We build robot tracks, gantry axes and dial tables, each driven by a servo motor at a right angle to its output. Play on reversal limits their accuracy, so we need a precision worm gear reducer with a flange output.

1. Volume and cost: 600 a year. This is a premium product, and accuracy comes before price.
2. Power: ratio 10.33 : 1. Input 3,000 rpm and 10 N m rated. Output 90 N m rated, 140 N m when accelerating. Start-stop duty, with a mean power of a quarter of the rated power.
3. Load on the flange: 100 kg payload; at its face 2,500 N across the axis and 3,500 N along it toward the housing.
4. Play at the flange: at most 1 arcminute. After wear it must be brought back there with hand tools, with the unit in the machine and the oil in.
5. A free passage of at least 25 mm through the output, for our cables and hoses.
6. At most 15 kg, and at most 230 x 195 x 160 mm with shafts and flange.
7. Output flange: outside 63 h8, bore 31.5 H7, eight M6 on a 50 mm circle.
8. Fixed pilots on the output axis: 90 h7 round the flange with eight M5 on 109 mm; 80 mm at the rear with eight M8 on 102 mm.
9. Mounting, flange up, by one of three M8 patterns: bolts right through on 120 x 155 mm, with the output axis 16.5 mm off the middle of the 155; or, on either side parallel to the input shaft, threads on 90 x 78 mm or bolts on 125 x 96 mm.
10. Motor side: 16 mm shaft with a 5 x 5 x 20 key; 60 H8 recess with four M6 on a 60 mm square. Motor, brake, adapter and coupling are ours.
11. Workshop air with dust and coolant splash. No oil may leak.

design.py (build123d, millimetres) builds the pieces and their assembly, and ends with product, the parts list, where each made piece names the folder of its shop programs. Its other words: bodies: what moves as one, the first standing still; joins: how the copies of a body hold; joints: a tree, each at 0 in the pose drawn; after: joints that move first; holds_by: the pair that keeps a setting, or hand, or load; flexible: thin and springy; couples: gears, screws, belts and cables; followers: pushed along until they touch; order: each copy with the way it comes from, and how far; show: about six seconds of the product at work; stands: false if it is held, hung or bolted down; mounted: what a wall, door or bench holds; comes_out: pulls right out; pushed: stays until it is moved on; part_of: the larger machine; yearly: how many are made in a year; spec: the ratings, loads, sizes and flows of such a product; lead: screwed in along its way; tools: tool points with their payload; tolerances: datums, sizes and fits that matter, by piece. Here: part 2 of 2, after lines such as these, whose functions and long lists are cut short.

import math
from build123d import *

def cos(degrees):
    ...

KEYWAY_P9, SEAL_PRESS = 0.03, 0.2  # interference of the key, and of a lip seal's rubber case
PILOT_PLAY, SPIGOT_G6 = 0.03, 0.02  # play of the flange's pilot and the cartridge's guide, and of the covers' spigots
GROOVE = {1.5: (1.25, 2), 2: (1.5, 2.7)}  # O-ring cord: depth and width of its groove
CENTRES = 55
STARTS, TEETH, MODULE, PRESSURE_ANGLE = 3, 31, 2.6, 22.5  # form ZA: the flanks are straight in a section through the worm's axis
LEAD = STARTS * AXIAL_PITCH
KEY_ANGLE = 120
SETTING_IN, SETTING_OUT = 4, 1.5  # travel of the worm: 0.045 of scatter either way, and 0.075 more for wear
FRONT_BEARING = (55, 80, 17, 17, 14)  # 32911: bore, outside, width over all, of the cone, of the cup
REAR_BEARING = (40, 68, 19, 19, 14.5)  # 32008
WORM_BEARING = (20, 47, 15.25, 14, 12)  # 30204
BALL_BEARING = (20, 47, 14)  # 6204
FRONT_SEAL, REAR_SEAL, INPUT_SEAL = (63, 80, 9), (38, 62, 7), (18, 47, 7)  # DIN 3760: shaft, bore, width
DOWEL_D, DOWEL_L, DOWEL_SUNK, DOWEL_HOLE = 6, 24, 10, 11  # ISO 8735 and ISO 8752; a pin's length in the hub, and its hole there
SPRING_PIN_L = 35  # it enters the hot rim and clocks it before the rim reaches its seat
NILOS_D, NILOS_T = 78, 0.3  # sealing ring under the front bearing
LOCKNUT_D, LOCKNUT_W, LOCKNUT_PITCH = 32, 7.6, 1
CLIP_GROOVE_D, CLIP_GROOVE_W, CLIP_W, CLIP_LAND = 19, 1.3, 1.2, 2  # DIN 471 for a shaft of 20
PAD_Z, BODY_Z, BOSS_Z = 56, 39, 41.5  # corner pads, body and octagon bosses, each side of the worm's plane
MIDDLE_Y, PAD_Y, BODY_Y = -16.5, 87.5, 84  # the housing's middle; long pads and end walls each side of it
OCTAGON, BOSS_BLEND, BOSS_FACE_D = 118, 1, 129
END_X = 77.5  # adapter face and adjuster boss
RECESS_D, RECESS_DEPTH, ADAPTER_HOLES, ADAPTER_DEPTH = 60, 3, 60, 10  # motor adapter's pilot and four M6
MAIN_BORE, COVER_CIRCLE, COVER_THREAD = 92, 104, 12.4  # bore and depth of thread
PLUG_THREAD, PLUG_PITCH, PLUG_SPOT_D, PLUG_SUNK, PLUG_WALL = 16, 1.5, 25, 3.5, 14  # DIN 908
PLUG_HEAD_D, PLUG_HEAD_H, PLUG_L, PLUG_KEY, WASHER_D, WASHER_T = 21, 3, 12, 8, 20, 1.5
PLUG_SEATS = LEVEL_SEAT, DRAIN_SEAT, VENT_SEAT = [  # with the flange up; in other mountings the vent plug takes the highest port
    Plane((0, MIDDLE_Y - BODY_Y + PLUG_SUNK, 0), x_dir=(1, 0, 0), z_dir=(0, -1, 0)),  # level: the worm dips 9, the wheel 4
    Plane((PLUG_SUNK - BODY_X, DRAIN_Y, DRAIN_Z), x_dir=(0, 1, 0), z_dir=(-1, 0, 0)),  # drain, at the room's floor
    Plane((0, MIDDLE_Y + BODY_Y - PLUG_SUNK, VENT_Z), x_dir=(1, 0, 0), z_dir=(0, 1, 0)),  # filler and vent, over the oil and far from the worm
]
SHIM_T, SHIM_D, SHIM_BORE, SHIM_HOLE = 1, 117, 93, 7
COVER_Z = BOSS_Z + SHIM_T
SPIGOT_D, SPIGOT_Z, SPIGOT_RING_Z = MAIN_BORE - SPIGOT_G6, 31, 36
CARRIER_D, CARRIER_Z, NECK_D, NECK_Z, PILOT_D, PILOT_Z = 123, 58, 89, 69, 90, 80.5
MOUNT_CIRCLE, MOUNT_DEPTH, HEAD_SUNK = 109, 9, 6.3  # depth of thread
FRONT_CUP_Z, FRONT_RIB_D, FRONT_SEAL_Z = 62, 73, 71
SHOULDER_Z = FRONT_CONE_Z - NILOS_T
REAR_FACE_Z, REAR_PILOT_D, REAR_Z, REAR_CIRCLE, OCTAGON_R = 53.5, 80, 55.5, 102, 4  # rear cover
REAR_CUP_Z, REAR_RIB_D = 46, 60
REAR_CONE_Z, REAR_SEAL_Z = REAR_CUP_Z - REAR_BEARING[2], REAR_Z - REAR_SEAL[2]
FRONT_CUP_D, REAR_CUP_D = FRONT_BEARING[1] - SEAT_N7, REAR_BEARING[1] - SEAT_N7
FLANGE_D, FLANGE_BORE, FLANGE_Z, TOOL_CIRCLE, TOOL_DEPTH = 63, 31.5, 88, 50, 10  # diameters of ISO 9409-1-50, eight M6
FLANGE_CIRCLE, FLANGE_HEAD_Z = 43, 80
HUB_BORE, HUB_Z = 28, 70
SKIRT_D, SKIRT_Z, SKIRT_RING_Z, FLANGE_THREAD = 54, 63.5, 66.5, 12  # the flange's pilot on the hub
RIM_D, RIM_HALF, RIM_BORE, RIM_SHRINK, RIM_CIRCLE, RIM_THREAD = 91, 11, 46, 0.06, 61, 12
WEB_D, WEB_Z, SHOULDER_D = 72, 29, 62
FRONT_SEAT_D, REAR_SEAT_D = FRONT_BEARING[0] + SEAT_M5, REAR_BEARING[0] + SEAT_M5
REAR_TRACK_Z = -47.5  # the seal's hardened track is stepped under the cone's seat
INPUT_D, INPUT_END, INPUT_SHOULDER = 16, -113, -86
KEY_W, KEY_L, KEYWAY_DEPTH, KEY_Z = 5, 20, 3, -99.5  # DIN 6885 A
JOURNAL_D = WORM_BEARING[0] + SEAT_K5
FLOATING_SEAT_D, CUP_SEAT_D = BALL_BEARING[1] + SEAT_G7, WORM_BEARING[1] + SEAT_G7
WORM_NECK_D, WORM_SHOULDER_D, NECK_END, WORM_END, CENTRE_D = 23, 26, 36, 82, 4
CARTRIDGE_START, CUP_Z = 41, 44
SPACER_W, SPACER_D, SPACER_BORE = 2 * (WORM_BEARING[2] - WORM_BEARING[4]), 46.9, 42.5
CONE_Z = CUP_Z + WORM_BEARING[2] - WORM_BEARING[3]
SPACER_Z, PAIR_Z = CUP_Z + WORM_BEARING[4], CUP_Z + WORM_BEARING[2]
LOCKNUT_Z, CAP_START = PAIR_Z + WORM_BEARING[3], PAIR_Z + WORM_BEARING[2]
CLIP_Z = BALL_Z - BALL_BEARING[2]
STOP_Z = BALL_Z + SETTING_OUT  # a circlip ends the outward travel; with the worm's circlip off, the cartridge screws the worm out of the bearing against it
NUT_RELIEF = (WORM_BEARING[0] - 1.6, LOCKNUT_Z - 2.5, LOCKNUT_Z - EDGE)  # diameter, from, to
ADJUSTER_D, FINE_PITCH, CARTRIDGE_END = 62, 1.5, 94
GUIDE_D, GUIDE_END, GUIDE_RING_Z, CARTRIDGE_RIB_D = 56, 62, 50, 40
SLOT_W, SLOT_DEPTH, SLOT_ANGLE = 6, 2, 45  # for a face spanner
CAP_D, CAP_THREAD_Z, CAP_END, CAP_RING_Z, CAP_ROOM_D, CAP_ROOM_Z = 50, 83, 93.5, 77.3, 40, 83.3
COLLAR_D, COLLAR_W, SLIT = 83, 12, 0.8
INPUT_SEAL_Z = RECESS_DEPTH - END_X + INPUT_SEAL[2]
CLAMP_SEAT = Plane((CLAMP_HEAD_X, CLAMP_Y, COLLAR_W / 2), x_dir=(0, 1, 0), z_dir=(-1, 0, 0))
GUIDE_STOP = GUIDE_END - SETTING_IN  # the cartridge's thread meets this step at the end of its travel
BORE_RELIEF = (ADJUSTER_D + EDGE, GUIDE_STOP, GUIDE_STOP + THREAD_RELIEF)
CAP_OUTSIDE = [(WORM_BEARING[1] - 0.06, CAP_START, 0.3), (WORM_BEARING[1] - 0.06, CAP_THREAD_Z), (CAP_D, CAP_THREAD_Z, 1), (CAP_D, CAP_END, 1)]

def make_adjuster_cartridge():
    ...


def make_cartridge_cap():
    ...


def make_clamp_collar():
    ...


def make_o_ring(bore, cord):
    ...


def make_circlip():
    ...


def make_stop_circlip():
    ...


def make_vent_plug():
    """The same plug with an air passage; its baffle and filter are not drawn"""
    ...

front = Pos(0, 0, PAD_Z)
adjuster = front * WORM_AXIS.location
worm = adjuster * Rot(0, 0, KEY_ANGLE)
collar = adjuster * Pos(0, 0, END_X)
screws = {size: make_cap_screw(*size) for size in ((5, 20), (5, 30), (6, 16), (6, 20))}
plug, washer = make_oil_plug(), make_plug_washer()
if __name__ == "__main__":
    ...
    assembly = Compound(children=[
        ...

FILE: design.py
        worm * Pos(0, 0, CLIP_Z - CLIP_W) * make_circlip(),  # Circlip-1
        adjuster * Pos(0, 0, STOP_Z) * Rot(0, 0, 270) * make_stop_circlip(),  # Stop circlip-1
        adjuster * Rot(0, 0, SLOT_ANGLE) * make_adjuster_cartridge(),  # Adjuster cartridge-1
        adjuster * Pos(0, 0, GUIDE_RING_Z) * make_o_ring(GUIDE_D, 2),  # Cartridge O-ring-1
        adjuster * make_cartridge_cap(),  # Cartridge cap-1
        adjuster * Pos(0, 0, CAP_RING_Z) * make_o_ring(WORM_BEARING[1], 2),  # Cap O-ring-1
        collar * make_clamp_collar(),  # Clamp collar-1
        collar * CLAMP_SEAT.location * screws[5, 20],  # Collar screw-1
        *[front * seat.location * washer for seat in PLUG_SEATS],  # Plug washer
        *[front * seat.offset(WASHER_T).location * plug for seat in (LEVEL_SEAT, DRAIN_SEAT)],  # Oil plug
        front * VENT_SEAT.offset(WASHER_T).location * make_vent_plug(),  # Vent plug-1
    ])


def thread(male, d, pitch, start, end):
    return {"male": male, "d": d, "pitch": pitch, "from": start, "to": end}


def copies(name, count):
    return [f"{name}-{k + 1}" for k in range(count)]


def o_ring(bore, cord):
    return {"bought": f"ORING {bore - 2 * GROOVE[cord][0]:g}x{cord}", "material": "rubber NBR", "finish": "black rubber"}


def lip_seal(size, finish):
    return {"bought": "radial shaft seal DIN 3760 AS {} x {} x {}".format(*size), "material": "rubber FKM", "finish": finish}


def taper_bearing(number, size, grams):
    return {"bought": "taper roller bearing {}, {} x {} x {}".format(number, *size[:3]), "material": "bearing steel 100Cr6", "finish": "steel", "grams": grams}


def ball_bearing(grams):
    return {"bought": "deep groove ball bearing 6204, {} x {} x {}".format(*BALL_BEARING), "material": "bearing steel 100Cr6", "finish": "steel", "grams": grams}


def fit(at, size, position=0.025, ra=1.6):
    return {"at": at, "size": size, "position": position, "ra": ra}


def level(at, place=0.05):
    return {"at": at, "place": place}


def drawing(datums, *features):
    return {"general": "ISO 2768-mK", "datums": datums, "features": list(features)}


UP, DOWN, RIGHT, LEFT = [0, 0, 1], [0, 0, -1], [1, 0, 0], [-1, 0, 0]
MESH, TOOL_POINT = [0, -CENTRES, PAD_Z], [0, 0, PAD_Z + FLANGE_Z]
TURN_IN, TURN_OUT = (360 * travel / FINE_PITCH for travel in (SETTING_IN, SETTING_OUT))
GREEN = "#3f7d2c paint"

product = {
    "name": "Precision dual-lead worm gear reducer with hollow flange output, size 55, 10.33 : 1",
    "yearly": 600,
    # The bath of polyglycol 220, up to the level plug, and the life fill of polyglycol grease between grease ring and front seal are left out
    "pieces": {
        # Pads, bores and threads of housing and rear cover are masked and stay bare
        "Housing": {"folder": "housing", "material": "cast iron", "finish": GREEN,
                    "threads": [thread(False, ADJUSTER_D, FINE_PITCH, [END_X, -CENTRES, 0], [BORE_RELIEF[2], -CENTRES, 0])]},
        "Output carrier": {"folder": "output_carrier", "material": "cast iron", "finish": "steel"},
        "Rear cover": {"folder": "rear_cover", "material": "cast iron", "finish": GREEN},
        "Output shim": {"folder": "output_shim", "material": "steel DC01", "finish": "steel"},
        "Hollow hub": {"folder": "hollow_hub", "material": "alloy steel 42CrMo4", "finish": "steel"},
        "Wheel rim": {"folder": "wheel_rim", "material": "phosphor bronze", "finish": "bronze"},
        "Output flange": {"folder": "output_flange", "material": "steel C45", "finish": "steel"},
        "Worm shaft": {"folder": "worm_shaft", "material": "alloy steel 42CrMo4", "finish": "steel",
                       "threads": [thread(True, WORM_BEARING[0], LOCKNUT_PITCH, [0, 0, NUT_RELIEF[2]], [0, 0, WORM_END])]},
        "Bearing spacer": {"folder": "bearing_spacer", "material": "steel C45", "finish": "steel"},
        "Adjuster cartridge": {"folder": "adjuster_cartridge", "material": "steel C45", "finish": "steel",
                               "threads": [thread(True, ADJUSTER_D, FINE_PITCH, [0, 0, GUIDE_END], [0, 0, CARTRIDGE_END]),
                                           thread(False, CAP_D, FINE_PITCH, [0, 0, CARTRIDGE_END], [0, 0, CAP_THREAD_Z])]},
        "Cartridge cap": {"folder": "cartridge_cap", "material": "steel C45", "finish": "steel",
                          "threads": [thread(True, CAP_D, FINE_PITCH, [0, 0, CAP_THREAD_Z], [0, 0, CAP_END])]},
        "Clamp collar": {"folder": "clamp_collar", "material": "steel C45", "finish": "steel",
                         "threads": [thread(False, ADJUSTER_D, FINE_PITCH, [0, 0, 0], [0, 0, COLLAR_W])]},
        "Front bearing cup": taper_bearing(32911, FRONT_BEARING, 95),
        "Front bearing cone": taper_bearing(32911, FRONT_BEARING, 175),
        "Rear bearing cup": taper_bearing(32008, REAR_BEARING, 85),
        "Rear bearing cone": taper_bearing(32008, REAR_BEARING, 190),
        "Worm bearing cup": taper_bearing(30204, WORM_BEARING, 42),
        "Worm bearing cone": taper_bearing(30204, WORM_BEARING, 83),
        "Floating bearing inner ring": ball_bearing(53),
        "Floating bearing outer ring": ball_bearing(53),
        "Front seal": lip_seal(FRONT_SEAL, "#4a4744 rubber"),
        "Rear seal": lip_seal(REAR_SEAL, "black rubber"),
        "Input seal": lip_seal(INPUT_SEAL, "black rubber"),
        "Spigot O-ring": o_ring(MAIN_BORE, 2),
        "Flange O-ring": o_ring(SKIRT_D, 1.5),
        "Cartridge O-ring": o_ring(GUIDE_D, 2),
        "Cap O-ring": o_ring(WORM_BEARING[1], 2),
        "Carrier screw": {"bought": "ISO4762 M6x20", "finish": "blackened steel"},
        "Cover screw": {"bought": "ISO4762 M6x16", "finish": "blackened steel"},
        "Flange screw, thread lock": {"bought": "ISO4762 M5x20", "finish": "blackened steel"},
        "Rim screw, thread lock": {"bought": "ISO4762 M5x30", "finish": "blackened steel"},
        "Collar screw": {"bought": "ISO4762 M5x20", "finish": "blackened steel"},
        "Rim spring pin": {"bought": f"slotted spring pin ISO 8752 {DOWEL_D} x {SPRING_PIN_L}", "material": "spring steel", "finish": "blackened steel"},
        "Flange dowel": {"bought": f"pull dowel pin ISO 8735 {DOWEL_D} m6 x {DOWEL_L}", "material": "bearing steel 100Cr6", "finish": "steel"},
        "Input key": {"bought": f"parallel key DIN 6885 A {KEY_W} x {KEY_W} x {KEY_L}", "material": "steel C45", "finish": "steel"},
        "Worm locknut": {"bought": "self-locking slotted locknut GUK M20 x 1", "material": "steel C45", "finish": "zinc steel",
                         "threads": [thread(False, WORM_BEARING[0], LOCKNUT_PITCH, [0, 0, 0], [0, 0, LOCKNUT_W])]},
        "Circlip": {"bought": "circlip DIN 471 20 x 1.2", "material": "spring steel", "finish": "blackened steel", "flexible": True},
        "Stop circlip": {"bought": "circlip DIN 472 47 x 1.75", "material": "spring steel", "finish": "blackened steel", "flexible": True},
        "Grease ring": {"bought": f"Nilos sealing ring 32911 AV, {FRONT_BEARING[0]} x {NILOS_D} x {NILOS_T}", "material": "galvanised steel DX51D", "finish": "zinc steel"},
        "Vent plug": {"bought": "vent screw plug M16 x 1.5, DIN 908 form, with oil baffle and filter", "material": "steel C45", "finish": "blackened steel",
                      "threads": [thread(True, PLUG_THREAD, PLUG_PITCH, [0, 0, 0], [0, 0, -PLUG_L])]},
        "Oil plug": {"bought": "screw plug DIN 908 M16 x 1.5", "material": "steel C45", "finish": "blackened steel",
                     "threads": [thread(True, PLUG_THREAD, PLUG_PITCH, [0, 0, 0], [0, 0, -PLUG_L])]},
        "Plug washer": {"bought": "sealing washer DIN 7603 A 16 x 20 x 1.5", "material": "copper", "finish": "copper"},
    },
    "bodies": {
        "housing": ["Housing-1"],
        "cartridge": ["Adjuster cartridge-1", "Cartridge O-ring-1", "Cartridge cap-1", "Cap O-ring-1", *copies("Worm bearing cup", 2), "Bearing spacer-1"],
        "floating ring": ["Floating bearing outer ring-1"],
        "collar": ["Clamp collar-1", "Collar screw-1"],
        "worm": ["Worm shaft-1", "Input key-1", *copies("Worm bearing cone", 2), "Worm locknut-1", "Floating bearing inner ring-1", "Circlip-1"],
        "wheel": ["Hollow hub-1", "Wheel rim-1", *copies("Rim screw, thread lock", 6), "Rim spring pin-1", "Flange dowel-1", "Front bearing cone-1", "Rear bearing cone-1",
                  "Grease ring-1", "Output flange-1", "Flange O-ring-1", *copies("Flange screw, thread lock", 7)],
    },
    "joins": [
        ["Front bearing cup-1", "Output carrier-1", "press"], ["Rear bearing cup-1", "Rear cover-1", "press"],
        ["Front seal-1", "Output carrier-1", "press"], ["Rear seal-1", "Rear cover-1", "press"], ["Input seal-1", "Housing-1", "press"],
        ["Wheel rim-1", "Hollow hub-1", "press"], ["Flange dowel-1", "Hollow hub-1", "press"],
        ["Rim spring pin-1", "Hollow hub-1", "press"], ["Rim spring pin-1", "Wheel rim-1", "press"],
        ["Front bearing cone-1", "Hollow hub-1", "press"], ["Rear bearing cone-1", "Hollow hub-1", "press"],
        ["Worm bearing cone-1", "Worm shaft-1", "press"], ["Worm bearing cone-2", "Worm shaft-1", "press"],
        ["Floating bearing inner ring-1", "Worm shaft-1", "press"], ["Input key-1", "Worm shaft-1", "press"],
    ],
    "joints": [
        # New teeth at their nominal sizes close up a fifth of a millimetre in; the rest of that way is for scatter and wear
        {"name": "backlash setting", "type": "screw", "on": "housing", "moves": "cartridge", "at": [GUIDE_END, -CENTRES, PAD_Z], "axis": RIGHT,
         "pitch": FINE_PITCH, "range": [-TURN_IN, TURN_OUT], "after": {"lock collar": TURN_IN}, "holds_by": ["Clamp collar-1", "Housing-1"]},
        {"name": "lock collar", "type": "screw", "on": "cartridge", "moves": "collar", "at": [END_X, -CENTRES, PAD_Z], "axis": RIGHT,
         "pitch": FINE_PITCH, "range": [0, 360 * (CARTRIDGE_END - END_X) / FINE_PITCH], "comes_out": True, "holds_by": ["Clamp collar-1", "Adjuster cartridge-1"]},
        # The worm slides with the cartridge but doesn't turn with it
        {"name": "input", "type": "hinge", "on": "cartridge", "moves": "worm", "at": [PAIR_Z, -CENTRES, PAD_Z], "axis": RIGHT},
        # The ring is also free to creep round in its seat
        {"name": "bearing float", "type": "slide", "on": "housing", "moves": "floating ring", "at": [CLIP_Z, -CENTRES, PAD_Z], "axis": RIGHT, "range": [-SETTING_IN, SETTING_OUT]},
        {"name": "output", "type": "hinge", "on": "housing", "moves": "wheel", "at": [0, 0, PAD_Z], "axis": UP},
    ],
    # While it is set, the sliding worm also turns the wheel as a rack would, 1.4 degrees a millimetre
    "couples": [{"follows": "output", "drive": "input", "ratio": -STARTS / TEETH, "between": ["Wheel rim-1", "Worm shaft-1"]}],
    "followers": [{"joint": "bearing float", "between": ["Floating bearing outer ring-1", "Floating bearing inner ring-1"], "pushed": True}],
    "tools": [{"on": "Output flange-1", "at": TOOL_POINT, "payload_kg": 100}],
    "order": [
        {"group": "wheel", "steps": [
            {"put": ["Hollow hub-1"]},
            {"put": ["Rim spring pin-1"], "from": DOWN, "travel": 80},
            {"put": ["Wheel rim-1"], "from": DOWN, "travel": 70},
            {"put": copies("Rim screw, thread lock", 6), "from": DOWN, "travel": 80},
            {"put": ["Rear bearing cone-1"], "from": DOWN, "travel": 35},
            {"put": ["Grease ring-1"], "from": UP, "travel": 30},
            {"put": ["Front bearing cone-1"], "from": UP, "travel": 30},
            {"put": ["Flange O-ring-1"], "from": UP, "travel": 10}]},
        {"group": "rear cover", "steps": [
            {"put": ["Rear cover-1"]},
            {"put": ["Rear bearing cup-1"], "from": UP, "travel": 20},
            {"put": ["Output shim-2"], "from": UP, "travel": 20},
            {"put": ["Spigot O-ring-2"], "from": UP, "travel": 15}]},
        {"group": "carrier", "steps": [
            {"put": ["Output carrier-1"]},
            {"put": ["Front bearing cup-1"], "from": DOWN, "travel": 35},
            {"put": ["Front seal-1"], "from": UP, "travel": 15},
            {"put": ["Output shim-1"], "from": DOWN, "travel": 20},
            {"put": ["Spigot O-ring-1"], "from": DOWN, "travel": 15}]},
        {"group": "cap", "steps": [
            {"put": ["Cartridge cap-1"]},
            {"put": ["Cap O-ring-1"], "from": LEFT, "travel": 10}]},
        {"group": "worm", "steps": [
            {"put": ["Worm shaft-1"]},
            {"put": ["Worm bearing cone-1", "Worm bearing cup-1"], "from": RIGHT, "travel": 50},
            {"put": ["Bearing spacer-1"], "from": RIGHT, "travel": 35},
            {"put": ["Worm bearing cone-2", "Worm bearing cup-2"], "from": RIGHT, "travel": 30},
            {"put": ["Worm locknut-1"], "from": RIGHT, "travel": 15},
            {"put": ["Adjuster cartridge-1"], "from": LEFT, "travel": 215},
            {"put": ["@cap"], "from": RIGHT, "travel": 20},
            {"put": ["Cartridge O-ring-1"], "from": LEFT, "travel": 170}]},
        {"put": ["Housing-1"]},
        {"put": ["Stop circlip-1"], "from": LEFT, "travel": 40},
        {"put": ["@rear cover"], "from": DOWN, "travel": 30},
        {"put": copies("Cover screw", 8), "from": DOWN, "travel": 30},
        {"put": ["@wheel"], "from": UP, "travel": 120},
        {"put": ["@carrier"], "from": UP, "travel": 45},
        {"put": copies("Carrier screw", 8), "from": UP, "travel": 55},
        # Only the worm is wound in at its lead; the cartridge is screwed in at its own pitch
        {"put": ["@worm"], "from": RIGHT, "travel": 8 * LEAD, "lead": LEAD, "at": MESH},
        {"put": ["Floating bearing inner ring-1", "Floating bearing outer ring-1"], "from": LEFT, "travel": 72},
        {"put": ["Circlip-1"], "from": LEFT, "travel": 58},
        {"put": ["Input seal-1"], "from": LEFT, "travel": 52},
        {"put": ["Clamp collar-1"], "from": RIGHT, "travel": 22},
        {"put": ["Collar screw-1"], "from": [0, -1, 0], "travel": 60},
        {"put": ["Output flange-1"], "from": UP, "travel": 25},
        {"put": ["Flange dowel-1"], "from": UP, "travel": 35},
        {"put": copies("Flange screw, thread lock", 7), "from": UP, "travel": 35},
        {"put": ["Rear seal-1"], "from": DOWN, "travel": 15},
        *[{"put": [name], "from": list(seat.z_dir), "travel": 25}
          for seat, *names in zip(PLUG_SEATS, copies("Plug washer", 3), [*copies("Oil plug", 2), "Vent plug-1"]) for name in names],
        {"put": ["Input key-1"], "from": [0, cos(KEY_ANGLE), cos(KEY_ANGLE - 90)], "travel": 15},
    ],
    "show": [
        {"move": {"input": 360 * TEETH / STARTS}, "seconds": 4, "steady": True},
        {"move": {"input": 180 * TEETH / STARTS}, "seconds": 2},
    ],
    "tolerances": {
        "Housing": drawing([[0, OCTAGON / 2 - 1, BOSS_Z], [MAIN_BORE / 2, 0, SPIGOT_RING_Z]],
                           *[fit([MAIN_BORE / 2, 0, way * SPIGOT_RING_Z], "H7") for way in (-1, 1)], level([0, OCTAGON / 2 - 1, -BOSS_Z]),
                           fit([GUIDE_RING_Z, -CENTRES, GUIDE_D / 2], "H7", position=0.04),
                           fit([CLIP_Z, -CENTRES, FLOATING_SEAT_D / 2], "JS7", position=0.04),
                           fit([RECESS_DEPTH / 2 - END_X, -CENTRES, RECESS_D / 2], "H8", position=0.06)),
        "Output carrier": drawing([[MOUNT_CIRCLE / 2, 0, COVER_Z], [SPIGOT_D / 2, 0, COVER_Z - 2]], fit([SPIGOT_D / 2, 0, COVER_Z - 2], "js6"),
                                  fit([FRONT_CUP_D / 2, 0, FRONT_CUP_Z - 5], "JS7"), level([FRONT_RIB_D / 2 + 1, 0, FRONT_CUP_Z]),
                                  fit([FRONT_SEAL[1] / 2, 0, PILOT_Z - 5], "H8", position=0.05), fit([PILOT_D / 2, 0, PILOT_Z - 5], "h7", position=0.03)),
        "Rear cover": drawing([[OCTAGON / 2 - 1, 0, COVER_Z], [SPIGOT_D / 2, 0, COVER_Z - 2]], fit([SPIGOT_D / 2, 0, COVER_Z - 2], "js6"),
                              fit([REAR_CUP_D / 2, 0, REAR_CUP_Z - 5], "JS7"), level([REAR_RIB_D / 2 + 1, 0, REAR_CUP_Z]),
                              fit([REAR_SEAL[1] / 2, 0, REAR_Z - 4], "H8", position=0.05), fit([REAR_PILOT_D / 2, 0, REAR_Z - 1], "h8", position=0.05)),
        "Output shim": drawing([[COVER_CIRCLE / 2, 0, 0], [SHIM_BORE / 2, 0, SHIM_T / 2]], level([COVER_CIRCLE / 2, 0, SHIM_T], 0.01)),
        "Hollow hub": drawing([[SHOULDER_D / 2 - 2, 0, SHOULDER_Z], [FRONT_SEAT_D / 2, 0, FRONT_CUP_Z - 5]],
                              fit([FRONT_SEAT_D / 2, 0, FRONT_CUP_Z - 5], "js5", 0.01, 0.4), fit([REAR_SEAT_D / 2, 0, -REAR_CONE_Z - 10], "js5", 0.01, 0.4),
                              fit([(RIM_BORE + RIM_SHRINK) / 2, 0, 0], "js5", 0.01), fit([REAR_SEAL[0] / 2, 0, REAR_TRACK_Z - 3], "h8", ra=0.4),
                              fit([(SKIRT_D - PILOT_PLAY) / 2, 0, SKIRT_Z + 1], "js6"),
                              level([REAR_SEAT_D / 2 + 1, 0, -REAR_CONE_Z]), level([-RIM_CIRCLE / 2, 0, RIM_HALF])),
        "Wheel rim": drawing([[-RIM_CIRCLE / 2, 0, RIM_HALF], [RIM_BORE / 2, 0, 0]], fit([RIM_BORE / 2, 0, 0], "JS6")),
        # The keyway is 5 P9: its width is set by the cutter's offset and gauged, and its milled flanks lie within 0.02 of their places
        "Worm shaft": drawing([[WORM_SHOULDER_D / 2 - 1, 0, CONE_Z], [JOURNAL_D / 2, 0, PAIR_Z]],
                              *[fit([JOURNAL_D / 2, 0, z], "js5", 0.012, 0.4) for z in (PAIR_Z, CLIP_Z + 5)],
                              fit([INPUT_SEAL[0] / 2, 0, INPUT_SEAL_Z - 3], "h8", 0.02, 0.4), fit([-INPUT_D / 2, 0, KEY_Z], "js6", 0.02, 0.8),
                              *[level([INPUT_D / 2 - 2, way * (KEY_W - KEYWAY_P9) / 2, KEY_Z], 0.02) for way in (-1, 1)]),
        "Bearing spacer": drawing([[SPACER_D / 2 - 1, 0, 0], [SPACER_D / 2, 0, SPACER_W / 2]], fit([SPACER_D / 2, 0, SPACER_W / 2], "h9", 0.05),
                                  level([SPACER_D / 2 - 1, 0, SPACER_W], 0.005)),
        "Adjuster cartridge": drawing([[CARTRIDGE_RIB_D / 2 + 2, 0, CUP_Z], [CUP_SEAT_D / 2, 0, PAIR_Z]], fit([CUP_SEAT_D / 2, 0, PAIR_Z], "JS7"),
                                      fit([(GUIDE_D - PILOT_PLAY) / 2, 0, GUIDE_STOP], "js6", ra=0.8)),
        "Cartridge cap": drawing([[CAP_ROOM_D / 2 + 2, 0, CAP_START], [CAP_OUTSIDE[0][0] / 2, 0, CAP_THREAD_Z - 2]],
                                 fit([CAP_OUTSIDE[0][0] / 2, 0, CAP_THREAD_Z - 2], "js8")),
        "Output flange": drawing([[SKIRT_D / 2 - 1, 0, HUB_Z], [SKIRT_D / 2, 0, SKIRT_RING_Z]],
                                 fit([FLANGE_D / 2, 0, FLANGE_HEAD_Z], "h8", ra=0.4), fit([FLANGE_BORE / 2, 0, FLANGE_HEAD_Z], "H7"),
                                 fit([SKIRT_D / 2, 0, SKIRT_RING_Z], "H7")),
        "together": [["Hollow hub", "Output flange"]],  # the programs ream each piece; the reamer goes through both again at assembly
    },
    "stands": False,
    "mounted": ["Housing-1"],
    "part_of": "robot track or gantry axis",
    "spec": {
        "grams": 13600, "size": [CARTRIDGE_END - INPUT_END, 2 * PAD_Y, PAD_Z + FLANGE_Z], "rpm": 3000,
        "mates": [["Output flange-1", f"PCD {TOOL_CIRCLE}"], ["Output carrier-1", f"PCD {MOUNT_CIRCLE}"], ["Rear cover-1", f"PCD {REAR_CIRCLE}"]],
        "work": [{"drive": "input", "by": "motor", "out": "output", "travel": 360 * STARTS / TEETH, "newtons": 90000, "rated": 10000}],
        "loads": [{"joint": "output", "newton_metres": 140},
                  {"on": "Output flange-1", "newtons": 2500, "way": [0, -1, 0], "at": TOOL_POINT},
                  {"on": "Output flange-1", "newtons": 3500, "way": DOWN, "at": TOOL_POINT}]},
}
